We need a soft pneumatic rehabilitation glove for the right hand, for people whose hand is weak or limp after a stroke. A therapist or a relative puts it on at home, often on a hand that won't open by itself. It should close the fingers and thumb, open them again, and help hold a half-litre bottle (56 mm across). The control box exists and stands on a table up to 1 m away. It gives each digit its own air line: 100 to 180 kPa to close, about 60 kPa of vacuum to open. The box has a row of five sockets, 6.6 mm bore at 8 mm pitch with a 1.5 mm lead-in. The panel round them isn't tooled yet, so you can still ask for changes there. Nothing electric on the glove.

Every digit should go from straight to at least 130 degrees of total bend. In the bottle grip, each should carry 0.1 kg square on its tip, even at 100 kPa. The box can make a stroke in about 5 s and the glove shouldn't slow it. Keep the glove under 210 g without the long hose, and no more than 25 mm high over the fingers. One adult size for now: fingers up to 19 mm wide, thumb 21, little finger 17. The ring and little knuckles can be as close as 17 mm. People will snag the hose and plug it in upside down, so plan for both. A leaking part should be replaceable without unpicking the glove.

We'll make about 10,000 a year. We're a sewing shop that also moulds small plastic parts. Cloth can only be cut flat here; we have no lasts to form it on. Anything we can't sew or mould has to be bought in, in as few types as you can manage.

The designer's answer:

**Pushing and pulling with one air line**

The glove has to close a digit with pressure and open it with vacuum, through one line. A flat bladder along the finger would be light, but under vacuum it collapses and pulls nothing. Cords pull well, but each digit needs one for each direction, plus an actuator to turn air into cord travel. A bellows does both. Laid on the back of the finger and held down, it curls the finger as it lengthens and straightens it as it shortens.

One long bellows per finger would bow away from the finger between its ends. I split it into short bellows, with a clip between neighbours and one at each end of the chain: three bellows on the index, middle and ring fingers, two on the thumb and little finger. That makes 13 bellows and 18 clips. Each digit's bellows share one line, so its joints cannot be driven separately.

**How large a bellows**

In the bottle grip, the tip of the middle finger lies about 83 mm from the bend at its knuckle. So 0.1 kg asks for 0.98 N x 83 mm = 0.081 N m. I take the lever only down to the fabric, 9 mm under the bellows' axis. The wearer's joint lies about twice as deep, so this is the cautious case.

With a 15.6 mm crest, a 10.8 mm root and a 0.55 mm wall, the mean diameter is 12.65 mm and the area 126 mm². That pushes 12.6 N at 100 kPa and 22.6 N at 180 kPa. At the middle knuckle the folds' spring takes 1.1 N and bending them 6 N mm, which leaves 11.5 x 9 - 6 = 97 N mm. A 14 mm crest with folds as deep would leave about 72 N mm and fail. Upward, the ring and little knuckles set the limit: at 17 mm spacing, 16 mm wide clips that stand parallel leave 1 mm.

The bellows are bought, blown straight in TPU of 88 Shore A, nine folds, 0.5 N/mm. One length would be simplest, so I try it. A long span runs from 20 mm on a straight finger to 43 mm in a fist. A 24 mm bellows stretched to 43 mm would resist with about 17 N, more than 100 kPa gives. A 29 mm one in the short span at the index and ring knuckles would be squeezed to 17 mm, and its spring would eat 6.1 of the 7.5 N of vacuum pull. So there are two types: 24 mm for those two places, 29 mm for the other eleven.

A pressed bellows also wants to squirm sideways. Each fitting therefore carries a tapered horn that reaches 8 mm into the folds. In a short bellows the two horns leave 0.8 mm between them on a straight finger.

**Joints that seal and still come apart**

Gluing bellows to cloth would make every leak a scrapped glove. Instead each neck, 9.7 mm inside, is pushed over a barb with a 10.6 mm ridge, and a two-part clip closes on it. The clip's 12.1 mm opening squeezes the neck by about a fifth over the ridge, and a lip on the neck drops behind the clip's end wall. The lower half, the seat, is sewn on for good. The cover snaps over two hooks whose tips stand in windows, so a small tool can press them in and free the chain.

Seats and covers are white ABS, 180,000 of each a year, so their moulds should be simple. The seat's hook barbs are formed by blades that reach up through its floor, and the cover's ledges through its windows; neither needs a slide. Couplers, inlet nipples and tip plugs are moulded in acetal with slides along their axis. A flat on each flange keeps the gate's stub off the clip.

**A glove for a hand that won't open**

A full glove means threading five limp fingers into five tubes. I leave the palm open and give each digit one loop and one fingertip pocket. The loops are 21 mm wide inside for fingers, 23 for the thumb and 19 for the little finger, 2 mm over the hand sizes. The cuff wraps round the wrist and closes with hook tape. A strap from its far side crosses the palm, comes up in front of the thumb and presses onto the cuff with a round tab.

Since cloth is only cut flat, the back of the hand is one blank of 1.5 mm stretch-faced neoprene with two narrow slits, which close as it cups over the knuckles. Strips and stalls carry on along the fingers, lapped under the clips, so the stitches that hold a seat also hold the lap. A 3 mm pilot hole in seat and cloth lines the layers up on a pin. The cuff is 2 mm loop fabric, which lets the hook tape grip anywhere on it.

**Hose, snags and the upside-down plug**

Each digit gets a stock 6 x 4 mm polyurethane tube, cut 1.3 m long. For a stroke from vacuum to a fist at 180 kPa the middle finger and its tube need about 82 cm³ of free air (33 cm³ at 2.8 bar absolute, less 24 at 0.4). In 5 s that is 16 cm³/s through a 2 mm bore, or about 5 m/s, so the fittings don't choke it.

A snag must not reach the barbs. A guide sewn to the cuff passes the tubes through 5.6 mm holes in its end wall, which grip them. Its hood snaps on and keeps the tubes from crossing as they fan out. Both are black ABS.

At the box, an acetal core carries five spigots, each with a greased 4 x 1.5 mm O-ring. At 180 kPa the sockets push back with 5 x 0.18 x 34.2 = 31 N, too much to leave to friction, so the shell has a latch on each side and I ask for two catches in the panel. The barbs are square: sloped at 45 degrees, their 3 mm arms would let go at about 14 N, and the air would push the plug out. A hard pull would drag the box off its table, so I ask for a foot under the panel, and a bought screw clamp, packed with the glove, holds it to the table's edge. I also ask for a keyway: the key is 1.5 mm longer than the spigots, so an inverted plug stops before a spigot enters. The shell is two copies of one ABS moulding, held by two tapping screws.

**Building it**

The flat cloth is sewn first, then the guide base and all seats while the back lies open, then the loops and pockets. Each chain is pushed together straight and laid into its seats. The tubes are threaded through the guide and a soft TPU collar in each base clip onto the nipples, and the covers snapped on. Each chain is then leak-tested. The strap and the plug come last.

**Check against the brief**

- 0.1 kg on each tip at 100 kPa: met in the bottle grip by the torque of the bellows alone. The tightest case is the middle knuckle, 0.097 against 0.081 N m. The finger's own weight and the stiffness of cloth and joints come on top, so the worn glove is to be tested. Whether friction holds a full, wet bottle is to be tested.
- 130 degrees of bend: the bellows reach 150 on thumb and little finger, more on the others. At 130 on those two, 100 kPa still leaves about 0.07 N m at the wearer's joint. The neoprene must stretch by an estimated seventh in a fist; to be tested.
- Opening to straight: the weak side. The pressed folds leave about 3 N of the 7.5 N vacuum pull in a long bellows. About the fabric that is 3 x 9 = 27 N mm. Whether it opens a limp hand against the gathered neoprene, or a stiff one, isn't shown: the torque they need has to be measured, and if the pull falls short, softer folds must be weighed against squirm.
- 5 s stroke: to be tested with the box.
- Under 210 g: estimated at 185 g without the long hose; to be weighed.
- 25 mm height over the fingers: met, 16 mm of clip and about 2 mm of lapped cloth.
- Putting it on at home: not shown. Each digit still has to pass a loop and enter a pocket, so therapists and relatives must try it on hands that stay closed.
- Hand sizes: the loops have 2 mm to spare. The pockets are only 19, 22 and 17 mm wide and count on fingertips that narrow; to be tested.
- Ring and little knuckles at 17 mm: parallel clips leave 1 mm, but where the fingers spread, a rear corner of the little finger's base clip all but touches the side of the ring finger's. Sewing tolerance can close that gap, so the little finger's base clip has to be moved or turned on the cuff. Whether they rub is then to be tested.
- Box 1 m away: met, with about 1.1 m free after the run over the hand.
- Nothing electric: met.
- Snagged hose: missed. The guide grips the tubes; the pull it stands is to be tested. But the square latches pass a hard pull on to the weak arm, all the more with the box clamped. They and their catches must let go by themselves, above the air's 31 N and at a pull that a weak arm bears, under vacuum too, which holds the plug in with 5 x 0.06 x 34.2 = 10 N more. Arms stiff enough for that must still spring back, so their length, thickness and slope have to be worked out together with the catches, then tested with the clamp.
- Inverted plug: met by the key, provided that the panel gets its keyway; the answer isn't in yet.
- Box's sockets: met in bore and pitch. The spigots, 6.35 mm thick and 8 mm apart, have 0.25 mm of play, and the O-rings seal beyond the lead-in. The sockets must be at least 9 mm deep, which is to be confirmed.
- Leak repair: met, covers open and no seam is cut.
- Flat cloth, few bought types: met, with two bellows, one tube, one O-ring, one screw and a binding tape besides cloth and thread; the relief valve and the box's clamp are still to come.

Three more points stay open. In a full fist the folds of a long bellows take 11.4 of the 12.6 N at 100 kPa, so the last degrees need more pressure. I estimate squirm at 190 to 210 kPa on the little finger, close above the 180 kPa limit, so that chain is tested first. Buckling sideways, it could wrench a finger that won't bend. Its line needs a relief valve at the plug, one more bought type, sized for the pump's flow and set below the tested squirm pressure by a margin still to be worked out; the bellows alone meet the finger's load and bend at 100 kPa, but with cloth and joints it is to be tested at the valve's pressure. And the clips sit 37 mm apart on a straight finger, further than many people's last two joints, so a bellows won't always lie centred over its joint. How far off it may lie has to be worked out, and the clips shortened if small hands need it.

The model below has neither the relief valve nor latches that let go, and the box's clamp isn't in it yet either. Without the valve, safe use of the little finger at 180 kPa is missed. The valve's flow, its set pressure and its place at the plug have to be worked out, and it must stay shut under vacuum. Valve and latches hold up the release: nobody should wear the glove under pressure until both are built in and tested.

design.py (build123d, millimetres) builds the pieces and their assembly, and ends with product, the parts list, where each made piece names the folder of its shop programs. Its other words: bodies: what moves as one, the first standing still; joins: how the copies of a body hold; joints: a tree, each at 0 in the pose drawn; flexible: thin and springy; order: each copy with the way it comes from, and how far; show: about six seconds of the product at work; stands: false if it is held, hung or bolted down; mounted: what a wall, door or bench holds; tube: a soft hose that may be pinched shut; prop: only held or worked on; slings: cloth or cord fast to two bodies; in_place: wound, tied or threaded where it sits; limbs: a latch, tab or flap that bends as part of its piece; yearly: how many are made in a year; spec: the ratings, loads, sizes and flows of such a product; drives: what moves each axis; tools: tool points with their payload. Part 1 of 2:

FILE: design.py
"""Soft pneumatic rehabilitation glove, right hand, closed round a bottle.

Five chains of bellows lie in white clips on the back of a fabric glove. Air lengthens a chain; the glove holds
it down on the finger, so the finger curls. Vacuum shortens the chain and the finger straightens.
The pump, valves, battery and boards stand in a control box of their own: the hose ends at its plug.
"""
from collections import namedtuple
from math import asin, atan, atan2, copysign, cos, degrees, hypot, pi, radians, sin, tan

from build123d import *


# ---------------------------------------------------------------- clip: X along the finger, origin on the air way
CLIP_LENGTH, CLIP_WIDTH = 17.5, 16
SEAT_HEIGHT, COVER_HEIGHT = 8, 8
CROWN_WIDTH, SHOULDER_HEIGHT, SHOULDER_RADIUS = 6, 6.6, 1.2
CLIP_CORNER = 0.8
CLIP_SEAM = 0.2  # the necks hold the cover up against the barbs; it can be pressed so far past the catch
CLIP_END_WALL, SEAT_SIDE_WALL, SEAT_FLOOR = 1.5, 1.3, 1.3
COVER_ROOM_WIDTH, COVER_ROOM_HEIGHT, LIP_ROOM = 11.6, 5.9, 13.4
WINDOW_LENGTH, WINDOW_INNER, WINDOW_OUTER = 9.5, 3.5, 6.5
LEAD_IN_WIDTH, LEAD_IN_HEIGHT = 12.8, 1.8  # for the barbs
LEDGE_HEIGHT = 4.5  # the hook's barb lies on it
HOOK_LENGTH, HOOK_INNER, HOOK_OUTER, HOOK_TOP = 9, 4.5, 5.65, 7
HOOK_BARB, HOOK_LAND = 0.65, 0.7
SADDLE_DIAMETER = 12.1  # squeezes the neck of a bellows by a fifth on the ridge of its barb
SEWING_HOLE, SEWING_PITCH = 1.6, (11, 5)
THREAD_GROOVE = 0.4  # across each pair of holes; the stitches lie in it, clear of the flange and the lip above them
PILOT_HOLE = 3  # in the seat and in the fabric that is cut flat, for the pin of the sewing clamp
DRAFT, INSIDE_RADIUS, NOTCH_RADIUS = 0.7, 0.5, 0.3  # of the moulded pieces

# ---------------------------------------------------------------- bellows and what joins them
# Two stock lengths, blown straight from TPU of 88 Shore A. Each is drawn as the grip stretches and bends it
FOLDS, CREST_DIAMETER, ROOT_DIAMETER, CREST_RADIUS = 9, 15.6, 10.8, 0.85
BELLOWS_WALL, ROOT_RADIUS = 0.55, 0.4
BELLOWS_RATE, STIFFENING = 0.5, 25  # N/mm; the folds stiffen as they open, and would take twice the force at this stretch
NECK_DIAMETER, NECK_BORE, NECK_LENGTH = 12.2, ROOT_DIAMETER - 2 * BELLOWS_WALL, 3  # its wall is 1; outside as it lies on a barb
LIP_DIAMETER, LIP_AT = 13.1, CLIP_END_WALL + 0.1  # behind the clip's end wall
# Free length, length along the axis and bend in this grip, and bend in a fist
# A long bellows works from 20 mm on the wearer's straight finger to 43 mm in the fist, so its folds are pressed as well as stretched
Bend = namedtuple("Bend", "free length angle fist")
BELLOWS = {"Short bellows": Bend(24, 25, 26, 65), "Medium bellows": Bend(29, 31, 35, 75), "Long bellows": Bend(29, 34, 45, 75)}
SHORT, MEDIUM, LONG = BELLOWS
FLANGE_WIDTH, WAIST_DIAMETER, WAIST_BORE = 1, 7.4, 5.2  # the waist leaves the hooks room to spring
GATE_FLAT = 0.5  # on the rim of a flange; it keeps the stub of the gate clear of the clip
# A horn on each barb reaches into the folds and guides them against squirm. Its taper lets a bellows bend into a fist, and the two
# in a short bellows meet only past the straight finger. Length and diameter at the end of the taper and of its lead-in
HORN = ((7.5, 8.4), (8, 7.4))
TUBE_DIAMETER, TUBE_BORE, TUBE_BARB_BORE = 6, 4, 2.2  # standard 6 x 4 polyurethane air tube
# The bore that a barb takes, the diameters of its shank and ridge, its length and that of its cone
Barb = namedtuple("Barb", "bore shank ridge length cone")
NECK_BARB = Barb(NECK_BORE, 10.2, 10.6, NECK_LENGTH, 1)  # it stretches a neck by 9 %, which then seals with 0.3 MPa before it is clipped
TUBE_BARB = Barb(TUBE_BORE, 4.2, 4.7, 7.5, 3)
TUBE_GRIP = 5.6  # the holes that take the pull of a tube
COLLAR_DIAMETER, COLLAR_RIM = LIP_DIAMETER, 1.2

# ---------------------------------------------------------------- the five chains on the gripping hand
# The base clip's place (x, y, z, yaw, pitch, roll), then each bellows with the roll of the clips before and after it
DIGITS = {
    "Thumb": ((-68, 4.5, 122, 84, 22, -149), [(LONG, 17, 37), (LONG, 7, -2)]),
    "Index": ((-49.5, -49, 123.5, -19, 22, -34), [(SHORT, -49, -49), (LONG, -7, 15), (LONG, -23, -19)]),
    "Middle": ((-29.5, -65, 100, -10, 25, -13), [(MEDIUM, 0, 14), (LONG, 5, 14), (MEDIUM, 2, -6)]),
    "Ring": ((-29, -65, 79, -7, 11, 16), [(SHORT, 14, 8), (LONG, 11, 10), (MEDIUM, 2, -6)]),
    "Little": ((-20.5, -60.5, 62.5, -5, -9, 16), [(LONG, 1, 2), (LONG, 8, -7)]),
}
FINGERS = list(DIGITS)[1:]
HINGE_DEPTH = 9  # an empty glove bends about the fabric under a bellows
OVERSTRETCH = 15  # degrees that a digit opens past straight

# ---------------------------------------------------------------- fabric
# The neoprene has a stretch face and is cut for a gripping hand: it gathers as the hand opens, and stretches by a seventh in a fist
NEOPRENE, LOOP_FABRIC, HOOK_TAPE, BINDING = 1.5, 2, 1, 3  # thicknesses
NAP, SEAM_ALLOWANCE = 0.3, 6  # a stitched part is drawn so far into the fabric; the least lap of a seam
LAYER, LAP_STEP = NEOPRENE - NAP, 1  # from one layer of a lap to the next: in a seam, and where a seat's stitches squeeze it
HAND_PLACE = (-125, -14, 65, -10, 20, -4)  # middle of the cuff's edge; X to the fingers, Y to the thumb, Z out of the back
# Every cloth is cut flat. The hand stretches it to a double curve; it is drawn in flats and rolls, as a blank lies unstretched
# The outside of each flat of the cuff, from the band's end round the back to the flap's end: y and z at the wrist edge, yaw, pitch, roll
WRIST_DEPTH, BAND_LENGTH, BAND_LAP = 25, 42, (-10, 14)  # the palm side, and where the band lies over the flap
CUFF_FLATS = [(0, -WRIST_DEPTH - LOOP_FABRIC - HOOK_TAPE + 2 * NAP, 0, 0, -180), (-31, 0, -9.5, 0, -90), (-22, 23.5, 0, 0.5, -21),
              (-11, 24, 0, 1.5, 9), (21, 6, 0, 6.5, 34), (32, -10, -2.5, 0, 118), (0, -WRIST_DEPTH, 0, 0, 180)]
BAND, ULNAR, RING_FLAT, MIDDLE_FLAT, INDEX_FLAT, RADIAL, FLAP = range(len(CUFF_FLATS))
CUFF_RADII, WRIST_EDGE = (18, 7, 8, 16, 8, 16), (5, 5, 3, 1, -3, -3, 5)  # from each flat to the next; x of the bound edge on each
BINDING_WIDTH, BINDING_TAPE, BINDING_ROW = 6, 0.5, 5
# The corners of a blank are its flat, x and y on it, and a radius. The cuff's front edge runs just past the base clips
CUFF_FRONT = [(BAND, BAND_LENGTH, -BAND_LAP[1], 5), (ULNAR, BAND_LENGTH, -1, 5), (ULNAR, 100, -1, 10), (RING_FLAT, 116, -15, 6),
              (RING_FLAT, 114, 0, 20), (MIDDLE_FLAT, 120, 2, 4), (MIDDLE_FLAT, 119, 15, 3), (MIDDLE_FLAT, 102, 15, 3), (INDEX_FLAT, 107, 0, 20),
              (RADIAL, 107, 0, 6), (RADIAL, BAND_LENGTH, 0, 3), (FLAP, BAND_LENGTH, -BAND_LAP[0], 5)]
CUFF_UNDER = {"Index": INDEX_FLAT, "Middle": MIDDLE_FLAT, "Ring": RING_FLAT, "Little": RING_FLAT}  # the flat that carries each base clip
# The back spans all four knuckles. Its blank, from the index finger's second clip: x, y and radius of each corner
# Three tongues run under the cuff and take the stitches of the base clips
# Two narrow slits between the tongues close up as the flat blank cups over the knuckles
BACK_OUTLINE = [(-45, 17, 3), (-20, 12, 30), (11, 12, 3), (11, -10, 10), (15, -18, 2.5), (21, -18.5, 1), (19, -42, 1), (17, -42), (9, -66, 1),
                (6, -66, 1.5), (6, -70.5, 1.5), (19, -75, 2), (12, -97.5, 2), (-1, -93, 2), (-8, -78, 3), (-30, -79, 5), (-46, -72, 3),
                (-47, -43.5, 2), (-18, -40, 2), (-7.5, -30.5, 0.5), (-12, -28.5, 1), (-18.5, -39, 2), (-42, -37, 2), (-42, -11.5, 2),
                (-15, -9.5), (-2.5, -17, 0.5), (-1.5, -15.5, 0.5), (-14, -7), (-50, -2, 2)]
BACK_RADII = (3.5, 8, 6, 12, 3.5, 8)  # between the fingers, and over the knuckles
# The thumb panel lies like a saddle on the ball of the thumb, from the cuff's side to the flap, and is open toward the web
THENAR_AT, THENAR_SLOPE = 50, 45  # where the ball of the thumb rises from the flap, and how steeply
# Its blank, from the thumb's base clip, and its radii to the cuff's side, round the ball and to the flap
THUMB_PANEL_OUTLINE = [(9, -11, 2), (9, 12, 10), (-2, 46, 8), (-35, 43, 2), (-33.5, 29, 2), (-12, 32, 2), (-1, 10, 1.5), (-27, 24, 3),
                       (-38.5, 21, 2), (-24, -11, 2)]
THUMB_PANEL_RADII = (4, 5, 5)
UNDER_FOLDS = 12  # between two clips the fabric turns on a radius so much smaller than the bellows'
# A strip is as wide as the loop at its end, for it steadies the clips against the bellows' squirm
STRIP_FLARE, STRIP_CORNER, STRIP_BLEND = 10, 2, 30  # it starts out of sight under its seat, and flares over that length
LAP_END = 7  # a loop ends so far past the middle of its clip
STALL_TAIL = 10  # width of the little stall's end, which runs on behind its loop to take the seat's rear stitches
SEAM_EDGE = 0.5  # the overlock seam along each side of a finger stands so far proud
THREAD, OVERLOCK_PITCH, OVERLOCK_TURNS, OVERLOCK_RADIUS = 0.4, 1.2, 11, 1.6  # its loops are drawn as one coil
# Inside sizes for an adult hand as sewn, and where each starts and ends from the middle of its clip
# The seam allowance is turned in along both sides, on the least radius that the fabric takes
Stall = namedtuple("Stall", "width depth radius start reach")
LOOPS = {"Finger loop": Stall(21, 18, 7, -8, LAP_END), "Thumb loop": Stall(23, 20, 8, -8, LAP_END), "Little loop": Stall(19, 16, 6, -5, 9)}
POCKETS = {"Finger pocket": Stall(19, 15, 5, -11, 13), "Thumb pocket": Stall(22, 17, 6, -11, 14), "Little pocket": Stall(17, 13.5, 4, -4, 20)}
TURN_IN = 1.5 * NEOPRENE
POCKET_TAPER, NOSE_RADIUS, NOSE_TURN = 2, 7, 120  # the stall turns down over the fingertip, and is sewn to a tongue of the pocket
TAB_AT, TAB_ANGLE = (56, 7.5), -3  # on the cuff's flat under the index finger, where the tab leaves it and climbs over the thumb's tube
TAB_FLAT, TAB_RAMP, RAMP_ANGLE = 24, 17, 33  # its lengths on the cuff and on the climb
TAB_WIDTH, TAB_ROW = 20, 2  # a row of stitches runs so far inside its edge
TAB_HOOK_TAPE, HOOK_MARGIN = 1.5, 1
STRAP_TOP, STRAP_LEAN, STRAP_RADIUS = (24, 0, 11.5), (-7, 12, 0), 5  # where the strap lies on the thumb's tube, from the tab
# The corners of its two edges between the tab and the web; it passes behind the index finger's base clip
STRAP_FRONT, STRAP_BACK = [(1, 3, -9, 4), (1, 7, 3, 4), (1, 25, 3, 6)], [(2, -8, 3, 8), (1, -1, 13, 8)]
WEB_AT, WEB_ANGLE, PALM_DEPTH = (106, 38), 17, 15  # it runs down in front of the thumb and across the palm
PALM_STRAP_WIDTH, PALM_STRAP_END = 16, 85  # it is sewn to the far side of the cuff, so far from the wrist edge

# ---------------------------------------------------------------- wrist guide: X to the fingers, origin under its middle
GUIDE_PLACE = (-77, -47, 81.5, -10, 25, -14)
GUIDE_LENGTH, GUIDE_WIDTH, GUIDE_HEIGHT = 35, 55, 12
GUIDE_SHOULDER, GUIDE_HEEL, GUIDE_LEAN, GUIDE_EDGE = 5, 2.4, 7, 0.8
GUIDE_END_WALL, GUIDE_WALL, GUIDE_MOUTH_WIDTH = 2, 1.6, 49.4
GUIDE_FLOOR_WIDTH, GUIDE_LUG, GUIDE_LUG_HEIGHT, GUIDE_LUG_LAND = 47.8, 1.1, 3, 0.5
GUIDE_LUG_SPAN, GUIDE_LIP_END = (-13, 3), 8  # the lugs stand where the hood can spread; the base's ears lie before the lips
GUIDE_PLAY, GUIDE_DRAFT = 0.2, 0.55
GUIDE_POST, GUIDE_POST_PITCH = (5, 1.3), 39  # the hood's roof rests on two ribs of the end wall
GUIDE_SEWING_PITCH, GUIDE_SEWING_HOLES = (16, 4), (2, 5)
TUBE_HEIGHT, FAN_AT, FAN_PITCH = 5.5, 13, 8.5  # the tubes spread under the cover
# How each tube leaves the guide: its angle, and how long it keeps its heading there and at the clip. The tightest bends have R 15, the tube's least
TUBE_FAN = {"Thumb": (34, 5, 14), "Index": (36, 7, 6), "Middle": (13, 11, 14), "Ring": (-6, 12, 14), "Little": (-24, 15, 18)}
# Two tubes turn on their way: the place on the hand, yaw and pitch there, and how long they keep that heading before and after
TUBE_TURNS = {"Thumb": ((74.5, 34.5, 12.5), (120, 56), (16, 15)), "Index": ((76, 17, 22.5), (59, 18), (5, 6))}
PLUG_RUN, GUIDE_RUN, RIBBON_IN_PLUG = 7, 10, 11  # how long a tube keeps its heading in plug and guide

# ---------------------------------------------------------------- hose and plug
HOSE_TURN, HOSE_RADIUS = 16, 35
TUBE_CUT = 1300  # each tube is cut so long, and reaches the control box on a table
HOSE_LENGTH = 120  # the plain run between guide and plug is drawn broken short
PLUG_LENGTH, PLUG_WIDTH, PLUG_HEIGHT, PLUG_WALL = 42, 52, 15, 1.6
PLUG_CORNER, PLUG_EDGE, PLUG_PLAY, PLUG_DRAFT = 2.4, 1.5, 0.15, 1
PLUG_RIB, PLUG_RIB_PITCH = (1.4, 4.4), 46
PORT_PITCH, SPIGOT_DIAMETER, SPIGOT_LENGTH, SPIGOT_LEAD = 8, 6.35, 9, 0.8
# Greased O-rings 4 x 1.5, squeezed by a fifth in sockets of 6.6 with a lead-in 1.5 long
SEAL_BORE, SEAL_CORD, SEAL_GROOVE, SEAL_AT, GROOVE_DIAMETER = 4, 1.5, 2, 5.5, 4.3
PLATE_SIZE, STEP_SIZE = (48, 11), (46, 8.4)
KEY_AT, KEY_SIZE = 21.8, (SPIGOT_LENGTH + 1.5, 1.8, 5)  # clear of the sockets; turned over, it meets the box before a spigot enters
# 180 kPa push the plug out of its socket with 31 N; a latch at each side holds it, and is pressed in to let go
LATCH_ROOT, LATCH_BLOCK, LATCH_THICKNESS, LATCH_HEIGHT, LATCH_GAP = -18, 6, 3, 6, 1.2
LATCH_CATCH, LATCH_BARB, LATCH_LAND, LATCH_NOSE = 5, 1, 1, 4  # from the plug's front face
GRIP_RIBS, GRIP_RIB, GRIP_PITCH, GRIP_AT = 5, 1.6, 3, -33  # on each latch
LATCH_SWING = 2.8  # degrees, until the arm meets the shell
PLUG_SCREW, PLUG_SCREW_LENGTH, SCREW_HEAD, SCREW_HEAD_HEIGHT = 2.2, 9.5, 4.2, 1.8  # tapping screw 2.2 x 9.5
PLUG_BOSS_AT, PLUG_BOSS, PLUG_BOSS_PROUD, PLUG_PILOT = (-7, 19.5), 4.8, 1.2, 1.8
HEAD_BOSS, HEAD_SEAT, COUNTERBORE, SCREW_CLEARANCE = 7.4, 4.2, 4.6, 2.5

# ---------------------------------------------------------------- the bottle that the hand holds
BOTTLE_AT, BOTTLE_LIFT = (-2.5, 14, 0), 180
BOTTLE_DIAMETER, BOTTLE_SHOULDER, BOTTLE_NECK = 56, 195, 26
FLUTES, FLUTE_RADIUS, FLUTE_DEPTH, FLUTE_ANGLE, BOTTLE_EDGE = 4, 6, 4, 38, 2
PUNT_RADIUS, PUNT_HEIGHT = 16, 9
CAP_DIAMETER, CAP_HEIGHT, CAP_AT, CAP_WALL, CAP_BAND = 30, 16, 204, 2, 4.5
CAP_FLUTES, CAP_FLUTE = 48, 0.7


# ================================================================ places
def pose(x, y, z, yaw, pitch, roll):
    """With no angles, X points along the product's X and Z along its -Y."""
    return Pos(x, y, z) * Rot(0, 0, yaw) * Rot(0, -pitch, 0) * Rot(90 + roll, 0, 0)


def along(bend, s):
    """The place s along a bellows' axis, which bends toward -Z and runs straight on at both ends."""
    on_arc = min(max(s, 0), bend.length)
    radius = bend.length / radians(bend.angle)
    return Pos(0, 0, -radius) * Rot(0, bend.angle * on_arc / bend.length, 0) * Pos(s - on_arc, 0, radius)


Link = namedtuple("Link", "kind bend start roll_in roll_out")


def rolled(link, s):
    """The same on the hand."""
    share = min(max(s / link.bend.length, 0), 1)
    return link.start * along(link.bend, s) * Rot(link.roll_in + share * (link.roll_out - link.roll_in), 0, 0)


def chain(base, bellows):
    """The places of a digit's clips, and the bellows between them."""
    clips, links = [pose(*base)], []
    for kind, roll_in, roll_out in bellows:
        links.append(Link(kind, BELLOWS[kind], clips[-1] * Pos(CLIP_LENGTH / 2, 0, 0) * Rot(-roll_in, 0, 0), roll_in, roll_out))
        clips.append(rolled(links[-1], BELLOWS[kind].length + CLIP_LENGTH / 2))
    return clips, links


CLIPS = {digit: chain(*DIGITS[digit])[0] for digit in DIGITS}
LINKS = {digit: chain(*DIGITS[digit])[1] for digit in DIGITS}
# The joints of one digit are parallel, across the mean plane of the two bellows that its loop and pocket hold
AXES = {digit: sum((link.start.y_axis.direction for link in LINKS[digit][-2:]), Vector()).normalized() for digit in DIGITS}
HAND, GUIDE = pose(*HAND_PLACE), pose(*GUIDE_PLACE)
CUFF = [HAND * Pos(0, y, z) * Rot(0, 0, yaw) * Rot(0, -pitch, 0) * Rot(-roll, 0, 0) for y, z, yaw, pitch, roll in CUFF_FLATS]
TAB = CUFF[INDEX_FLAT] * Pos(*TAB_AT, -NAP) * Rot(0, 0, TAB_ANGLE)
RAMP = TAB * Pos(0, 0, TAB_HOOK_TAPE + NEOPRENE / 2) * Rot(0, -RAMP_ANGLE, 0) * Pos(TAB_RAMP, 0, 0)  # the middle of the tab's square end
HOSE_CENTRE = Pos(-GUIDE_LENGTH / 2, HOSE_RADIUS, TUBE_HEIGHT)
HOSE = HOSE_CENTRE * Rot(0, 0, -HOSE_TURN) * Pos(0, -HOSE_RADIUS, 0)  # in the guide's coordinates
PLUG = GUIDE * HOSE * Pos(-HOSE_LENGTH, 0, 0)  # middle of the plug's rear face
PLUG_CORE = PLUG * Pos(-PLUG_LENGTH + PLUG_WALL + PLUG_PLAY, 0, 0)
LANES = dict(zip(DIGITS, (2, 1, 0, -1, -2)))  # each digit's tube, counted from the middle of the hose


# ================================================================ clip
def clip_plan():
    with BuildSketch() as plan:
        RectangleRounded(CLIP_LENGTH, CLIP_WIDTH, CLIP_CORNER)
    return plan.sketch


def seat_room():
    with BuildPart() as room:
        with BuildSketch():
            Rectangle(CLIP_LENGTH - 2 * CLIP_END_WALL, CLIP_WIDTH - 2 * SEAT_SIDE_WALL)
        extrude(amount=SEAT_FLOOR - SEAT_HEIGHT, taper=DRAFT)
        fillet(room.edges().filter_by_position(Axis.Z, -SEAT_HEIGHT, -1), INSIDE_RADIUS)
        with BuildSketch(Plane.XY.offset(SEAT_FLOOR - SEAT_HEIGHT)):
            with GridLocations(SEWING_PITCH[0], 0, 2, 1):
                SlotCenterToCenter(SEWING_PITCH[1], SEWING_HOLE, rotation=90)
        extrude(amount=-THREAD_GROOVE)
    return room.part


def barb_windows():
    """Openings in the seat's floor, through which the mould reaches the undersides of the barbs."""
    height = SEAT_HEIGHT + LEDGE_HEIGHT
    inner, outer = HOOK_OUTER - height * tan(radians(DRAFT)), CLIP_WIDTH / 2 - SEAT_SIDE_WALL + 0.08
    with BuildPart() as windows:
        with BuildSketch(Plane.XY.offset(-SEAT_HEIGHT)):
            with GridLocations(0, inner + outer, 1, 2):
                Rectangle(HOOK_LENGTH + 0.4, outer - inner)
        extrude(amount=height, taper=DRAFT)
    return windows.part


def make_clip_seat():
    """Sewn to the fabric like a button, with four stitches across each pair of holes. Its two hooks rise through the cover."""
    catch, barb, floor = LEDGE_HEIGHT, HOOK_OUTER + HOOK_BARB, SEAT_FLOOR - SEAT_HEIGHT
    root = HOOK_INNER - (HOOK_TOP - floor) * tan(radians(DRAFT))
    with BuildPart() as hooks:
        with BuildSketch(Plane.YZ):
            Polygon((root, floor + INSIDE_RADIUS), (root - INSIDE_RADIUS, floor), (HOOK_OUTER + 0.1, floor), (HOOK_OUTER + 0.1, catch),
                    (barb, catch), (barb, catch + HOOK_LAND), (HOOK_OUTER, HOOK_TOP), (HOOK_INNER, HOOK_TOP), align=None)
            mirror(about=Plane.YZ)
        extrude(amount=HOOK_LENGTH, both=True)
        with BuildSketch(Plane.XY.offset(floor)):
            Rectangle(HOOK_LENGTH + 0.2, CLIP_WIDTH)
        extrude(amount=HOOK_TOP - floor + 1, taper=DRAFT, mode=Mode.INTERSECT)
    with BuildPart() as seat:
        extrude(clip_plan(), amount=-SEAT_HEIGHT, taper=DRAFT)
        add(seat_room(), mode=Mode.SUBTRACT)
        Cylinder(SADDLE_DIAMETER / 2, CLIP_LENGTH, rotation=(0, 90, 0), mode=Mode.SUBTRACT)
        add(hooks.part)
        add(barb_windows(), mode=Mode.SUBTRACT)
        with Locations((0, 0, -SEAT_HEIGHT)):
            Cylinder(PILOT_HOLE / 2, 2 * SEAT_FLOOR, mode=Mode.SUBTRACT)
            with GridLocations(*SEWING_PITCH, 2, 2):
                Cylinder(SEWING_HOLE / 2, 2 * SEAT_FLOOR, mode=Mode.SUBTRACT)
    return seat.part


def cover_windows():
    with BuildPart() as windows:
        with BuildSketch(Plane.XY.offset(LEDGE_HEIGHT)):
            with GridLocations(0, WINDOW_INNER + WINDOW_OUTER, 1, 2):
                Rectangle(WINDOW_LENGTH, WINDOW_OUTER - WINDOW_INNER)
        extrude(amount=COVER_HEIGHT, taper=-DRAFT)
    return windows.part


def cover_room():
    """Wider at each end, for the lip of a neck and the flange of a fitting, which bears on the step."""
    inside = CLIP_LENGTH - 2 * CLIP_END_WALL
    with BuildPart() as ends:
        with BuildSketch():
            Rectangle(inside, CLIP_WIDTH)
            Rectangle(HOOK_LENGTH + 0.1, CLIP_WIDTH, mode=Mode.SUBTRACT)
        extrude(amount=COVER_HEIGHT, taper=DRAFT)
        Cylinder(LIP_ROOM / 2, CLIP_LENGTH, rotation=(0, 90, 0), mode=Mode.INTERSECT)
    with BuildPart() as room:
        with BuildSketch():
            Rectangle(inside, COVER_ROOM_WIDTH)
        extrude(amount=COVER_ROOM_HEIGHT, taper=DRAFT)
        fillet(room.edges().filter_by_position(Axis.Z, 1, COVER_HEIGHT), INSIDE_RADIUS)
        with BuildSketch():
            Rectangle(WINDOW_LENGTH, LEAD_IN_WIDTH)
        with BuildSketch(Plane.XY.offset(LEAD_IN_HEIGHT)):
            Rectangle(WINDOW_LENGTH - 0.2, COVER_ROOM_WIDTH - 0.2)
        loft()
        add(ends.part)
    return room.part


def make_clip_cover():
    """Snaps over the hooks and shuts the necks of two bellows in."""
    half = CLIP_WIDTH / 2
    side = half - SHOULDER_HEIGHT * tan(radians(2 * DRAFT))
    with BuildPart() as cover:
        extrude(Plane.XY.offset(CLIP_SEAM) * clip_plan(), amount=COVER_HEIGHT, taper=DRAFT)
        with BuildSketch(Plane.YZ) as crown:
            Polygon((-half, 0), (half, 0), (side, SHOULDER_HEIGHT), (CROWN_WIDTH / 2, COVER_HEIGHT), (-CROWN_WIDTH / 2, COVER_HEIGHT),
                    (-side, SHOULDER_HEIGHT), align=None)
            fillet(crown.vertices().group_by(Axis.Y)[2], CLIP_WIDTH / 2)
            fillet(crown.vertices().group_by(Axis.Y)[1], SHOULDER_RADIUS)
        extrude(amount=CLIP_LENGTH, both=True, mode=Mode.INTERSECT)
        add([cover_room(), cover_windows()], mode=Mode.SUBTRACT)
        Cylinder(SADDLE_DIAMETER / 2, CLIP_LENGTH, rotation=(0, 90, 0), mode=Mode.SUBTRACT)
    return cover.part


# ================================================================ bellows and fittings
def ring(bend, s, radius, shift=0):
    return Wire.make_circle(radius, Plane(along(bend, s) * Plane.YZ.offset(shift).location))


def folds(bend, wall):
    """The faces that lie one wall inside the folds: round roots and crests, and straight flanks between them."""
    half, crest, root = bend.length / FOLDS / 2, CREST_DIAMETER / 2 - CREST_RADIUS, ROOT_DIAMETER / 2 + ROOT_RADIUS
    flank = atan((crest - root) / half) + asin((CREST_RADIUS + ROOT_RADIUS) / hypot(half, crest - root))
    rounds = []
    for k in range(2 * FOLDS + 1):
        centre, radius = (crest, CREST_RADIUS - wall) if k % 2 else (root, -ROOT_RADIUS - wall)
        angles = [flank * step / 2 for step in range(-2 if k else 0, 3 if k < 2 * FOLDS else 1)]
        rounds.append([ring(bend, k * half, centre + radius * cos(angle), abs(radius) * sin(angle)) for angle in angles])
    flanks = [[before[-1], after[0]] for before, after in zip(rounds, rounds[1:])]
    return [Shell.make_loft(rings).face() for rings in rounds + flanks]


def bellows(bend):
    bore, root, neck, lip = NECK_BORE / 2, ROOT_DIAMETER / 2, NECK_DIAMETER / 2, LIP_DIAMETER / 2
    end = turned([(0, bore), (0, root), (neck - root, neck), (LIP_AT, neck), (LIP_AT, lip), (NECK_LENGTH, lip), (NECK_LENGTH, bore)])
    rims = [Face(ring(bend, s, root), [ring(bend, s, bore)]) for s in (0, bend.length)]
    with BuildPart() as part:
        add(Solid(Shell([*rims, *folds(bend, 0), *folds(bend, BELLOWS_WALL)])))
        with Locations(Rot(0, 180, 0), along(bend, bend.length)):
            add(end)
    return part.part


def make_short_bellows():
    return bellows(BELLOWS[SHORT])


def make_medium_bellows():
    return bellows(BELLOWS[MEDIUM])


def make_long_bellows():
    return bellows(BELLOWS[LONG])


def barb(size, root, way=1):
    """Outline (x, radius) of a barb from its root at x to its tip; it points that way along X."""
    ridge, tip = root + way * (size.length - size.cone), root + way * size.length
    return [(root, size.shank / 2), (ridge, size.shank / 2), (ridge, size.ridge / 2), (tip, size.bore / 2 - 0.1)]


def reversed_end(outline):
    """The same outline at the other end of the clip."""
    return [(-x, radius) for x, radius in outline[::-1]]


def turned(outline, notches=()):
    """A round piece about X from its half section, with those inside corners rounded."""
    with BuildPart() as part:
        with BuildSketch() as half:
            Polygon(*outline, align=None)
            for corner in notches:
                fillet(half.vertices().sort_by_distance(corner)[0], NOTCH_RADIUS)
        revolve(axis=Axis.X)
    return part.part


NECK_END = CLIP_LENGTH / 2 - NECK_LENGTH
FLANGE_BACK, FLANGE_FLAT = NECK_END - FLANGE_WIDTH, LIP_DIAMETER / 2 - GATE_FLAT
NECK_SPIGOT = [(FLANGE_BACK, LIP_DIAMETER / 2), (NECK_END, LIP_DIAMETER / 2), *barb(NECK_BARB, NECK_END),
               *((CLIP_LENGTH / 2 + length, diameter / 2) for length, diameter in HORN)]
SPIGOT_ROOT = NECK_SPIGOT[2]
WAIST_AND_SPIGOT = [(FLANGE_BACK, WAIST_DIAMETER / 2), *NECK_SPIGOT]
# The bores, each from its mouth inward; they narrow for draft
MOUTH = [(NECK_SPIGOT[-1][0], WAIST_BORE / 2 + 0.15), (NECK_END, WAIST_BORE / 2)]
COUPLER_WAY = [MOUTH[0], (0, WAIST_BORE / 2 - 0.1)]
TIP_WAY = [MOUTH[0], (CLIP_END_WALL - CLIP_LENGTH / 2, WAIST_BORE / 2 - 0.2)]
INLET_WAY = [(FLANGE_BACK - TUBE_BARB.length, TUBE_BARB_BORE / 2), (NECK_END, TUBE_BARB_BORE / 2 - 0.1)]
COLLAR_WAY = [(-CLIP_LENGTH / 2 - COLLAR_RIM, TUBE_DIAMETER / 2 + 0.4), (-CLIP_LENGTH / 2, TUBE_DIAMETER / 2), (-NECK_END, TUBE_GRIP / 2)]


def flanged(outline, notches):
    """A round fitting, with the flat for its gate on each flange."""
    with BuildPart() as part:
        add(turned(outline, notches))
        split(bisect_by=Plane.ZX.offset(FLANGE_FLAT), keep=Keep.BOTTOM)
    return part.part


def make_coupler():
    """Joins two bellows inside a clip."""
    half, notches = [*WAIST_AND_SPIGOT, *COUPLER_WAY], [WAIST_AND_SPIGOT[0], SPIGOT_ROOT]
    return flanged([*half, *reversed_end(half[:-1])], [*notches, *reversed_end(notches)])


def make_inlet_nipple():
    """Joins the tube to the first bellows inside the base clip."""
    for_tube = barb(TUBE_BARB, FLANGE_BACK, -1)
    return flanged([*for_tube[::-1], *NECK_SPIGOT, *MOUTH, *INLET_WAY[::-1]], [for_tube[0], SPIGOT_ROOT])


def make_tip_plug():
    """Shuts the last bellows, and fills the far opening of the tip clip."""
    face, back, cap = -CLIP_LENGTH / 2, TIP_WAY[-1][0], SADDLE_DIAMETER / 2 - 0.1
    outline = [(face, 0), (face, cap), (back, cap), (back, WAIST_DIAMETER / 2), *WAIST_AND_SPIGOT, *TIP_WAY, (back, 0)]
    return flanged(reversed_end(outline), reversed_end([*outline[3:5], SPIGOT_ROOT]))


def make_tube_collar():
    """A soft grommet that holds the tube in the opening of the base clip."""
    face, neck, rim, lip = -CLIP_LENGTH / 2, NECK_DIAMETER / 2, COLLAR_DIAMETER / 2, LIP_DIAMETER / 2
    return turned([(face - COLLAR_RIM, rim), (face, rim), (face, neck), (face + LIP_AT, neck), (face + LIP_AT, lip), (-NECK_END, lip),
                   *COLLAR_WAY[::-1]])


# ================================================================ fabric that is cut flat, and drawn as it lies on the hand
# The blank lies in the middle of the thickness. Its corners are (x, y) or (x, y, radius)
Cloth = namedtuple("Cloth", "place thickness outline pilots rolls flats")
Roll = namedtuple("Roll", "start angle radius after")  # it leaves the flat of that number along the X of its start, and turns toward -Z
ROLL_SECTIONS = 12


def laid(roll, share=1):
    """Takes the blank from the flat to where it lies after that share of a roll."""
    angle, radius = roll.angle * share, copysign(roll.radius, roll.angle)
    return roll.start * Pos(0, 0, -radius) * Rot(0, angle, 0) * Pos(-radians(angle) * radius, 0, radius) * roll.start.inverse()


def roll_width(roll):
    return radians(abs(roll.angle)) * roll.radius


def across(roll, share):
    return Plane(roll.start * Plane.YZ.offset(share * roll_width(roll)).location)


def pattern(thickness, planes, radii, corners, pilots=(), after=None):
    """A cloth that lies in these planes. It rolls into each from the one before, or from the one that after names.
    A corner or a pilot hole starts with the number of its plane."""
    flats, rolls = [Location()], []
    for k, plane, radius in zip(after or range(len(radii)), planes[1:], radii):
        step = planes[k].inverse() * plane
        normal, height = step.z_axis.direction, step.z_axis.direction.dot(step.position)
        way = copysign(1, height)  # over a crest or through a valley
        angle = way * normal.get_angle(Vector(0, 0, 1))
        reach = height / sin(radians(angle)) - radius * tan(radians(abs(angle)) / 2)
        roll = Roll(Rot(0, 0, degrees(atan2(way * normal.Y, way * normal.X))) * Pos(reach, 0, 0), angle, radius, k)
        rolls.append(roll._replace(start=flats[k] * roll.start))
        flats.append(flats[k] * laid(roll).inverse() * step)
    outline, holes = ([(*tuple((flats[k] * Pos(x, y)).position)[:2], *radius) for k, x, y, *radius in points] for points in (corners, pilots))
    return Cloth(planes[0], thickness, outline, holes, rolls, flats)


def both_edges(corners):
    """The corners of one edge, and back along its mirror image."""
    return [*corners, *((k, x, -y, *radius) for k, x, y, *radius in corners[::-1])]


def blank(cloth):
    with BuildSketch() as plan:
        Polygon(*(corner[:2] for corner in cloth.outline), align=None)
        for x, y, radius in (corner for corner in cloth.outline if len(corner) == 3):
            fillet(plan.vertices().sort_by_distance((x, y))[0], radius)
        for pilot in cloth.pilots:
            with Locations(pilot):
                Circle(PILOT_HOLE / 2, mode=Mode.SUBTRACT)
    return plan.face()


def crease(face, roll, share):
    """The line across a blank at that share of a roll, from edge to edge."""
    return face.intersect(across(roll, share)).edges().sort_by_distance(roll.start.position)[0]


def rolled_up(face, roll, thickness):
    """The part of a blank that lies in a roll: a piece of a tube, between the edges of the blank."""
    sections, span = [], 4 * face.bounding_box().diagonal
    for k in range(ROLL_SECTIONS + 1):
        line = crease(face, roll, k / ROLL_SECTIONS)
        with BuildSketch(across(roll, k / ROLL_SECTIONS).shift_origin(line.center())) as cut:
            Rectangle(line.length, 1.5 * thickness)
        sections.append(laid(roll, k / ROLL_SECTIONS) * cut.sketch)
    with BuildPart() as part:
        loft(sections)
        with Locations(roll.start * Pos(0, 0, -copysign(roll.radius, roll.angle)) * Rot(90, 0, 180)):
            Cylinder(roll.radius + thickness / 2, span, mode=Mode.INTERSECT)
            Cylinder(roll.radius - thickness / 2, span, mode=Mode.SUBTRACT)
    return part.part


def in_roll(face, roll):
    """The part of a blank that lies in a roll."""
    with BuildSketch() as band:
        with Locations(roll.start):
            Rectangle(roll_width(roll), 4 * face.bounding_box().diagonal, align=(Align.MIN, Align.CENTER))
        add(face, mode=Mode.INTERSECT)
    return band.faces().sort_by_distance(roll.start.position)[0]


def worn(cloth):
    """The blank, laid over its rolls."""
    face, places = blank(cloth), [Location()]
    with BuildSketch() as flats:
        add(face)
        for roll in cloth.rolls:
            add(in_roll(face, roll), mode=Mode.SUBTRACT)
    first = flats.faces().sort_by_distance(crease(face, cloth.rolls[0], 0).center())[0] if cloth.rolls else face
    with BuildPart() as part:
        extrude(first, amount=cloth.thickness / 2, both=True)
        for roll in cloth.rolls:
            places.append(places[roll.after] * laid(roll))
            add(places[roll.after] * rolled_up(face, roll, cloth.thickness))
            extrude(places[-1] * flats.faces().sort_by_distance(crease(face, roll, 1).center())[0], amount=cloth.thickness / 2, both=True)
    return part.part


# ---------------------------------------------------------------- round the fingers
UPPER, LOWER = NEOPRENE / 2 - NAP, NEOPRENE / 2 - NAP + LAP_STEP  # the middles of the two layers under a seat
SEATS = [(0, 0, 0), (1, 0, 0)]  # the pilot holes of a cloth that starts under two clips


def layer(clip, depth):
    return clip * Pos(0, 0, -SEAT_HEIGHT - depth)


def stall_size(sizes, digit, part):
    return sizes.get(f"{digit} {part}", sizes[f"Finger {part}"])


def seam_at(size):
    """Half the width of the back that a loop or pocket is sewn under."""
    return size.width / 2 + NEOPRENE + SEAM_EDGE


def joint_radius(link):
    return round(link.bend.length / radians(link.bend.angle)) - UNDER_FOLDS


def pilot(k, plane, clip):
    """The hole in that plane under a clip."""
    return (k, *tuple((plane.inverse() * layer(clip, 0)).position)[:2])


def finger_strip(digit):
    """Over the last joint but one, and under the whole length of both its seats."""
    planes, half = [layer(clip, UPPER) for clip in CLIPS[digit][-3:-1]], seam_at(stall_size(LOOPS, digit, "loop"))
    start, front, side = -CLIP_LENGTH / 2, CLIP_LENGTH / 2, CLIP_WIDTH / 2
    edge = [(0, start, side, STRIP_CORNER), (0, front - STRIP_FLARE, side, STRIP_FLARE), (0, front, half, STRIP_FLARE),
            (1, start, half, STRIP_BLEND), (1, front, half, STRIP_CORNER)]
    return pattern(NEOPRENE, planes, [joint_radius(LINKS[digit][-2])], both_edges(edge), SEATS)


def nose(digit):
    """Where the stall has turned down over the fingertip."""
    reach = stall_size(POCKETS, digit, "pocket").reach
    return layer(CLIPS[digit][-1], UPPER) * Pos(reach - NOSE_RADIUS, 0, -NOSE_RADIUS) * Rot(0, NOSE_TURN, 0) * Pos(0, 0, NOSE_RADIUS)


def finger_stall(digit):
    """Over the last joint and round the end of the finger. It starts under the strip, or on the little finger under the back."""
    size, loop, (first, tip) = stall_size(POCKETS, digit, "pocket"), stall_size(LOOPS, digit, "loop"), CLIPS[digit][-2:]
    tongue = (size.depth + LAYER + NEOPRENE - NOSE_RADIUS * (1 - cos(radians(NOSE_TURN)))) / sin(radians(NOSE_TURN))
    mouth, end = (seam_at(size) - x * tan(radians(POCKET_TAPER)) for x in (size.start, size.reach))
    edge = [(0, loop.start, seam_at(loop), STRIP_CORNER), (0, loop.reach, seam_at(loop), STRIP_BLEND), (1, size.start, mouth, STRIP_BLEND),
            (2, tongue, end, size.radius)]
    if digit == "Little":
        edge.insert(0, (0, -CLIP_LENGTH / 2, STALL_TAIL / 2, STRIP_CORNER))
    planes = [layer(first, LOWER), layer(tip, UPPER), nose(digit)]
    return pattern(NEOPRENE, planes, [joint_radius(LINKS[digit][-1]), NOSE_RADIUS], both_edges(edge), SEATS)


def trough(top, size, taper=0):
    """The planes and radii of a pad under the back of a finger, two sides, and their two seam allowances. X runs along the finger."""
    sides = [top * Pos(0, way * (size.width + NEOPRENE) / 2, -LAYER) * Rot(0, 0, -way * taper) for way in (1, -1)]
    planes = [top * Pos(0, 0, -LAYER - NEOPRENE - size.depth) * Rot(180, 0, 0),
              *(side * Pos(0, 0, -size.depth / 2) * Rot(-90 * way, 0, 0) for side, way in zip(sides, (1, -1))),
              *(side * Pos(0, -way * NEOPRENE / 2, 0) for side, way in zip(sides, (1, -1)))]
    return planes, [size.radius + NEOPRENE / 2] * 2 + [TURN_IN] * 2


def other_side(corners):
    """The corners of one side of a trough, and back along the other."""
    return [*corners, *((k + 1 if k in (1, 3) else k, x, -y, *radius) for k, x, y, *radius in corners[::-1])]


def finger_loop(digit):
    """Under the last clip but one. It holds the chain down, and lifts the finger when the chain straightens."""
    size = stall_size(LOOPS, digit, "loop")
    edge = [(3, x, -SEAM_ALLOWANCE) for x in (size.start, size.reach)]
    return pattern(NEOPRENE, *trough(layer(CLIPS[digit][-2], LOWER), size), other_side(edge), after=(0, 0, 1, 2))


def finger_pocket(digit):
    """Under the fingertip. Its front edge follows the end of the stall."""
    size, tip = stall_size(POCKETS, digit, "pocket"), layer(CLIPS[digit][-1], UPPER)
    planes, radii = trough(tip, size, POCKET_TAPER)
    inside, front = nose(digit) * Pos(0, 0, -LAYER), size.reach - UPPER
    slope, at = tan(radians(180 - NOSE_TURN)), (tip.inverse() * inside).position
    fold = at.X - (size.depth + LAYER + NEOPRENE + at.Z) / slope  # where the tongue's plane meets the pad's
    tongue, reach = size.width / 2 - size.radius - NEOPRENE / 2, (at.X - fold) / cos(radians(180 - NOSE_TURN)) - SEAM_ALLOWANCE
    edge = [(3, size.start, -SEAM_ALLOWANCE), (3, front - NOSE_RADIUS / 2, -SEAM_ALLOWANCE), (3, front - NOSE_RADIUS / 2, 0, size.radius),
            (1, front + NAP, NOSE_RADIUS - LAYER - size.depth / 2, size.radius), (0, fold - TURN_IN, -tongue), (5, reach, tongue, 1)]
    return pattern(NEOPRENE, [*planes, inside], [*radii, TURN_IN], other_side(edge), after=(0, 0, 1, 2, 0))


# ---------------------------------------------------------------- round the wrist and the palm
def in_cuff(k, thickness=NEOPRENE):
    """The plane of a cloth that is sewn inside that flat of the cuff."""
    return CUFF[k] * Pos(0, 0, NAP - LOOP_FABRIC - thickness / 2)


def wrist_edge(x):
    """The corners of a line round the wrist, so far from the bound edge."""
    ends = {BAND: -BAND_LAP[1], FLAP: -BAND_LAP[0]}
    return [(k, edge + x, ends.get(k, 0)) for k, edge in enumerate(WRIST_EDGE)]


def round_wrist(thickness, corners, clips=()):
    planes = [flat * Pos(0, 0, -LOOP_FABRIC / 2) for flat in CUFF]
    return pattern(thickness, planes, CUFF_RADII, corners, [pilot(k, planes[k], clip) for k, clip in clips])


def cuff():
    """One wrap: the band, the back of the hand with the base clips, and the flap that the band closes over."""
    return round_wrist(LOOP_FABRIC, [*CUFF_FRONT, *wrist_edge(BINDING_TAPE)[::-1]], [(k, CLIPS[digit][0]) for digit, k in CUFF_UNDER.items()])


def back():
    """From under the cuff to the second clip of each finger."""
    seats = [layer(CLIPS[digit][1], UPPER if digit == "Little" else LOWER) for digit in FINGERS]
    tongues = [in_cuff(CUFF_UNDER[digit]) * Pos(pilot(0, CUFF[CUFF_UNDER[digit]], CLIPS[digit][0])[1:]) for digit in FINGERS[:3]]
    pilots = [*((k, 0, 0) for k in range(7)), pilot(6, tongues[-1], CLIPS["Little"][0])]
    return pattern(NEOPRENE, [*seats, *tongues], BACK_RADII, [(0, *corner) for corner in BACK_OUTLINE], pilots, (0, 1, 2, 0, 1, 2))


def band_hook_tape():
    (y0, y1), (x0, x1) = ((start + HOOK_MARGIN, end - HOOK_MARGIN) for start, end in (BAND_LAP, (WRIST_EDGE[BAND] + BINDING_WIDTH, BAND_LENGTH)))
    return pattern(HOOK_TAPE, [in_cuff(BAND, HOOK_TAPE)], [], [(0, x, -y, HOOK_MARGIN) for x, y in ((x0, y0), (x1, y0), (x1, y1), (x0, y1))])


def thumb_panel():
    """From the cuff's side under the thumb's base clip and round the ball of the thumb to the flap; drawn from both, it holds the clip down."""
    thenar = in_cuff(FLAP) * Pos(THENAR_AT, 0, 0) * Rot(0, -THENAR_SLOPE, 0) * Pos(SEAM_ALLOWANCE, 0, 0)
    planes = [layer(CLIPS["Thumb"][0], LOWER), in_cuff(RADIAL), thenar, in_cuff(FLAP)]
    return pattern(NEOPRENE, planes, THUMB_PANEL_RADII, [(0, *corner) for corner in THUMB_PANEL_OUTLINE], SEATS[:1], (0, 0, 2))


def strap_tab(margin=0, thickness=NEOPRENE, lift=0):
    """The round end of the thumb strap, which is pressed on the cuff."""
    half, planes = TAB_WIDTH / 2 - margin, [plane * Pos(0, 0, lift) for plane in (TAB * Pos(-TAB_FLAT, 0, TAB_HOOK_TAPE + NEOPRENE / 2), RAMP)]
    return pattern(thickness, planes, [STRAP_RADIUS - lift], both_edges([(0, margin, half, half - 0.1), (1, -margin, half)]))


def tab_hook_tape():
    half = TAB_WIDTH / 2 - HOOK_MARGIN
    edge = [(0, HOOK_MARGIN - TAB_FLAT, half, half - 0.1), (0, -HOOK_MARGIN, half)]
    return pattern(TAB_HOOK_TAPE, [TAB * Pos(0, 0, TAB_HOOK_TAPE / 2)], [], both_edges(edge))


def thumb_strap():
    """Sewn to the far side of the cuff, it crosses the palm and comes up in front of the thumb; its tab draws the glove tight."""
    lap, top = RAMP * Pos(-SEAM_ALLOWANCE, 0, -LAYER), TAB * Pos(STRAP_TOP) * Rot(STRAP_LEAN)
    web = HAND * Pos(WEB_AT) * Rot(0, 0, -WEB_ANGLE) * Rot(-90, 0, 0)
    palm, seam = HAND * Pos(0, 0, -PALM_DEPTH) * Rot(180, 0, 0), in_cuff(ULNAR) * Pos(PALM_STRAP_END, 0)
    half, end = PALM_STRAP_WIDTH / 2, SEAM_ALLOWANCE
    corners = [(0, 0, -TAB_WIDTH / 2), *STRAP_FRONT, (2, half, 0, half), (4, half, end), (4, -half, end), *STRAP_BACK, (0, 0, TAB_WIDTH / 2)]
    return pattern(NEOPRENE, [lap, top, web, palm, seam], [STRAP_RADIUS] * 4, corners)


CLOTHS = {
    "Cuff": cuff(),
    "Back": back(),
    "Band hook tape": band_hook_tape(),
    "Thumb panel": thumb_panel(),
    "Thumb strap": thumb_strap(),
    "Strap tab": strap_tab(),
    "Tab hook tape": tab_hook_tape(),
    **{f"{digit} strip": finger_strip(digit) for digit in ("Thumb", "Index", "Middle", "Ring")},
    "Thumb stall": finger_stall("Thumb"),
    "Index stall": finger_stall("Index"),
    "Finger stall": finger_stall("Middle"),
    "Little stall": finger_stall("Little"),
    "Thumb loop": finger_loop("Thumb"),
    "Finger loop": finger_loop("Index"),
    "Little loop": finger_loop("Little"),
    "Thumb pocket": finger_pocket("Thumb"),
    "Finger pocket": finger_pocket("Index"),
    "Little pocket": finger_pocket("Little"),
}


def make_cuff():
    return worn(CLOTHS["Cuff"])


def make_cuff_binding():
    """A tape that is folded round the wrist edge, with its row of stitches."""
    def strip(thickness, start, end):
        return worn(round_wrist(thickness, [*wrist_edge(start), *wrist_edge(end)[::-1]]))

    with BuildPart() as binding:
        add(strip(BINDING, 0, BINDING_WIDTH))
        add(strip(BINDING + THREAD, BINDING_ROW - THREAD, BINDING_ROW))
        add(strip(LOOP_FABRIC, BINDING_TAPE, 2 * BINDING_WIDTH), mode=Mode.SUBTRACT)
    return binding.part


def make_back():
    return worn(CLOTHS["Back"])


def make_band_hook_tape():
    return worn(CLOTHS["Band hook tape"])


def make_thumb_panel():
    return worn(CLOTHS["Thumb panel"])


def make_thumb_strap():
    return worn(CLOTHS["Thumb strap"])


def make_thumb_strip():
    return worn(CLOTHS["Thumb strip"])


def make_index_strip():
    return worn(CLOTHS["Index strip"])


def make_middle_strip():
    return worn(CLOTHS["Middle strip"])


def make_ring_strip():
    return worn(CLOTHS["Ring strip"])


def make_thumb_stall():
    return worn(CLOTHS["Thumb stall"])


def make_index_stall():
    return worn(CLOTHS["Index stall"])


def make_finger_stall():
    return worn(CLOTHS["Finger stall"])


def make_little_stall():
    return worn(CLOTHS["Little stall"])


def make_thumb_loop():
    return worn(CLOTHS["Thumb loop"])


def make_finger_loop():
    return worn(CLOTHS["Finger loop"])


def make_little_loop():
    return worn(CLOTHS["Little loop"])

def make_thumb_pocket():
    return worn(CLOTHS["Thumb pocket"])


def make_finger_pocket():
    return worn(CLOTHS["Finger pocket"])


def make_little_pocket():
    return worn(CLOTHS["Little pocket"])


def make_strap_tab():
    return worn(CLOTHS["Strap tab"])


def make_tab_hook_tape():
    return worn(CLOTHS["Tab hook tape"])


def make_tab_stitching():
    """One row round the tab, through the hook tape and the end of the strap."""
    with BuildPart() as row:
        add(worn(strap_tab(TAB_ROW - THREAD / 2, THREAD, NEOPRENE / 2)))
        add(worn(strap_tab(TAB_ROW + THREAD / 2, NEOPRENE, NEOPRENE / 2)), mode=Mode.SUBTRACT)
    return row.part


def make_overlock_seam():
    """The thread round the edge of a finger, where a loop or a pocket is sewn on."""
    length = OVERLOCK_PITCH * OVERLOCK_TURNS
    with BuildLine() as path:
        Helix(OVERLOCK_PITCH, length, OVERLOCK_RADIUS, center=(0, 0, -length / 2))
    with BuildPart() as thread:
        with BuildSketch(Plane(path.wire() @ 0, z_dir=path.wire() % 0)):
            Circle(THREAD / 2)
        sweep(path=path.wire(), is_frenet=True)
    return thread.part


def overlock_places(digit):
    """Both sides of the loop, then both sides of the pocket."""
    loop, pocket, places = stall_size(LOOPS, digit, "loop"), stall_size(POCKETS, digit, "pocket"), []
    for clip, size, end, taper in ((CLIPS[digit][-2], loop, loop.reach, 0), (CLIPS[digit][-1], pocket, pocket.reach - NOSE_RADIUS, POCKET_TAPER)):
        places += [layer(clip, OVERLOCK_RADIUS - THREAD) * Pos(0, way * (seam_at(size) - OVERLOCK_RADIUS + THREAD / 2), 0) * Rot(0, 0, -way * taper)
                   * Pos((size.start + end) / 2, 0, 0) * Rot(0, 90, 0) for way in (1, -1)]
    return places


# ================================================================ wrist guide
def guide_section(wall=0):
    half, lean = GUIDE_WIDTH / 2, (GUIDE_HEIGHT - GUIDE_HEEL) * tan(radians(GUIDE_LEAN))
    with BuildSketch() as outline:
        Polygon((GUIDE_HEEL - half, 0), (half - GUIDE_HEEL, 0), (half, GUIDE_HEEL), (half - lean, GUIDE_HEIGHT), (lean - half, GUIDE_HEIGHT),
                (-half, GUIDE_HEEL), align=None)
        fillet(outline.vertices().group_by(Axis.Y)[-1], GUIDE_SHOULDER)
        if wall:
            offset(amount=-wall)
    return outline.sketch


GUIDE_SEAM = GUIDE_END_WALL - GUIDE_LENGTH / 2


def hose_slot():
    """Five holes side by side, run into one another. They are tight on the tubes, and take the pull of the hose."""
    with BuildSketch() as slot:
        with GridLocations(TUBE_DIAMETER, 0, len(DIGITS), 1):
            Circle(TUBE_GRIP / 2)
        Rectangle(TUBE_DIAMETER * (len(DIGITS) - 1), TUBE_DIAMETER * 2 / 3)
    return slot.sketch


def make_guide_base():
    """Sewn to the cuff: a floor with the wrist end wall, and a rib, a lug and an ear at each side."""
    floor_end, half, lug_top = GUIDE_LENGTH / 2 - GUIDE_WALL - GUIDE_PLAY, GUIDE_FLOOR_WIDTH / 2, GUIDE_HEEL + GUIDE_LUG_HEIGHT
    with BuildPart() as base:
        extrude(Plane.YZ.offset(GUIDE_SEAM) * guide_section(), amount=-GUIDE_END_WALL)
        chamfer(base.faces().sort_by(Axis.X)[0].edges().filter_by_position(Axis.Z, GUIDE_HEEL + 1, GUIDE_HEIGHT), GUIDE_EDGE)
        split(bisect_by=Plane.YZ.offset(GUIDE_SEAM).rotated((0, -DRAFT, 0)), keep=Keep.BOTTOM)
        extrude(Plane.YZ * Pos(0, TUBE_HEIGHT) * hose_slot(), amount=-GUIDE_LENGTH, mode=Mode.SUBTRACT)
        with Locations((floor_end, 0, 0)):
            for start, width in ((-GUIDE_LENGTH / 2, GUIDE_FLOOR_WIDTH), (GUIDE_LIP_END + GUIDE_PLAY, GUIDE_WIDTH - 2 * GUIDE_HEEL + 1)):
                Box(floor_end - start, width, GUIDE_WALL, align=(Align.MAX, Align.CENTER, Align.MIN))
        with BuildSketch(Plane.YZ.offset(GUIDE_LUG_SPAN[0])):
            Polygon((half - GUIDE_WALL, GUIDE_WALL), (half, GUIDE_WALL), (half, GUIDE_HEEL), (half + GUIDE_LUG, GUIDE_HEEL),
                    (half + GUIDE_LUG - 0.05, GUIDE_HEEL + GUIDE_LUG_LAND), (half - GUIDE_LUG_LAND, lug_top),
                    (half - GUIDE_WALL + 0.1, lug_top), align=None)
            mirror(about=Plane.YZ)
        extrude(amount=GUIDE_LUG_SPAN[1] - GUIDE_LUG_SPAN[0])
        with BuildSketch(Plane.XY.offset(GUIDE_WALL)), Locations((GUIDE_SEAM + GUIDE_POST[0] / 2 - GUIDE_END_WALL / 2, 0)):
            with GridLocations(0, GUIDE_POST_PITCH, 1, 2):
                Rectangle(*GUIDE_POST)
        extrude(amount=GUIDE_HEIGHT - 2 * GUIDE_WALL - GUIDE_PLAY / 4, taper=GUIDE_DRAFT)
        with GridLocations(*GUIDE_SEWING_PITCH, *GUIDE_SEWING_HOLES):
            Cylinder(SEWING_HOLE / 2, 2 * GUIDE_WALL, mode=Mode.SUBTRACT)
    return base.part


def guide_room():
    """The inside of the cover, open below between its two lips."""
    with BuildSketch() as outline:
        add(guide_section(GUIDE_WALL))
        with Locations((0, GUIDE_HEEL - 1.5 * GUIDE_PLAY)):
            Rectangle(GUIDE_WIDTH, GUIDE_HEIGHT, align=(Align.CENTER, Align.MAX), mode=Mode.SUBTRACT)
        with Locations((0, GUIDE_HEEL - 1.5 * GUIDE_PLAY)):
            Rectangle(GUIDE_FLOOR_WIDTH + 2 * GUIDE_LUG + 4 * GUIDE_PLAY, GUIDE_LUG_HEIGHT, align=(Align.CENTER, Align.MIN))
        Rectangle(GUIDE_FLOOR_WIDTH + 4 * GUIDE_PLAY, 2 * GUIDE_HEEL)
    with BuildPart() as room:
        extrude(Plane.YZ.offset(GUIDE_SEAM) * outline.sketch, amount=GUIDE_LENGTH - GUIDE_END_WALL - GUIDE_WALL, taper=GUIDE_DRAFT)
    return room.part


def guide_mouth():
    """The opening toward the fingers: so low that the tubes can't cross."""
    with BuildPart() as mouth:
        with BuildSketch(Plane.YZ.offset(GUIDE_LENGTH / 2)):
            RectangleRounded(GUIDE_MOUTH_WIDTH, 2 * (TUBE_HEIGHT + TUBE_DIAMETER / 2 + GUIDE_PLAY), TUBE_DIAMETER / 3)
        extrude(amount=-GUIDE_WALL)
    return mouth.part


def guide_notch():
    """It ends the lips, which stop against the base's ears."""
    with BuildPart() as notch:
        with BuildSketch(Plane.YZ.offset(GUIDE_LIP_END)):
            Rectangle(2 * GUIDE_WIDTH, 2 * (GUIDE_HEEL - GUIDE_PLAY / 2))
        extrude(amount=GUIDE_LENGTH, taper=-GUIDE_DRAFT)
    return notch.part


def make_guide_cover():
    """A hood whose lips snap under the base's lugs."""
    with BuildPart() as cover:
        extrude(Plane.YZ.offset(GUIDE_SEAM) * guide_section(), amount=GUIDE_LENGTH - GUIDE_END_WALL, taper=GUIDE_DRAFT)
        fillet(cover.faces().sort_by(Axis.X)[-1].edges().filter_by_position(Axis.Z, GUIDE_HEEL + 1, GUIDE_HEIGHT), GUIDE_EDGE)
        add([guide_room(), guide_mouth(), guide_notch()], mode=Mode.SUBTRACT)
    return cover.part


# ================================================================ tubes
def ease(start, end, pull_out, pull_in):
    """A smooth run from one place to another, leaving and arriving along their X."""
    if start.x_axis.is_coaxial(end.x_axis):
        return Line(start.position, end.position)
    return Bezier(start.position, (start * Pos(pull_out, 0, 0)).position, (end * Pos(-pull_in, 0, 0)).position, end.position)


def tube_path(digit):
    """From the plug along the forearm, through the guide and out to the digit's base clip."""
    lane, (angle, pull_out, pull_in) = LANES[digit], TUBE_FAN[digit]
    port, ribbon, fan = (Pos(0, lane * pitch, 0) for pitch in (PORT_PITCH, TUBE_DIAMETER, FAN_PITCH))
    at_plate, off_barb = (PLUG_CORE * port * Pos(PLUG_WALL + run, 0, 0) for run in (0, TUBE_BARB.length + 1))
    in_plug = PLUG * ribbon * Pos(-RIBBON_IN_PLUG, 0, 0)
    turn = [GUIDE * HOSE_CENTRE * Rot(0, 0, -HOSE_TURN * share) * Pos(0, -HOSE_RADIUS, 0) * ribbon for share in (1, 0.5, 0)]
    entry = turn[-1] * Pos(GUIDE_END_WALL + 1, 0, 0)
    mouth = GUIDE * fan * Pos(FAN_AT, 0, TUBE_HEIGHT) * Rot(0, 0, angle)
    collar, seated = (CLIPS[digit][0] * Pos(x, 0, 0) for x in (-NECK_END, FLANGE_BACK))
    with BuildLine() as path:
        Line(at_plate.position, off_barb.position)
        ease(off_barb, in_plug, PLUG_RUN, PLUG_RUN)
        Line(in_plug.position, turn[0].position)
        ThreePointArc(*(place.position for place in turn))
        Line(turn[-1].position, entry.position)
        ease(entry, mouth, GUIDE_RUN, GUIDE_RUN)
        if digit in TUBE_TURNS:
            at, (yaw, pitch), (before, after) = TUBE_TURNS[digit]
            crest = HAND * Pos(at) * Rot(0, 0, yaw) * Rot(0, pitch, 0)
            ease(mouth, crest, pull_out, before)
            ease(crest, collar, after, pull_in)
        else:
            ease(mouth, collar, pull_out, pull_in)
        Line(collar.position, seated.position)
    return path.wire(), at_plate


def tube(digit):
    path, start = tube_path(digit)
    with BuildPart() as part:
        with BuildSketch(Plane(start * Plane.YZ.location)):
            Circle(TUBE_DIAMETER / 2)
            Circle(TUBE_BORE / 2, mode=Mode.SUBTRACT)
        sweep(path=path)
    return part.part


def make_thumb_tube():
    return tube("Thumb")
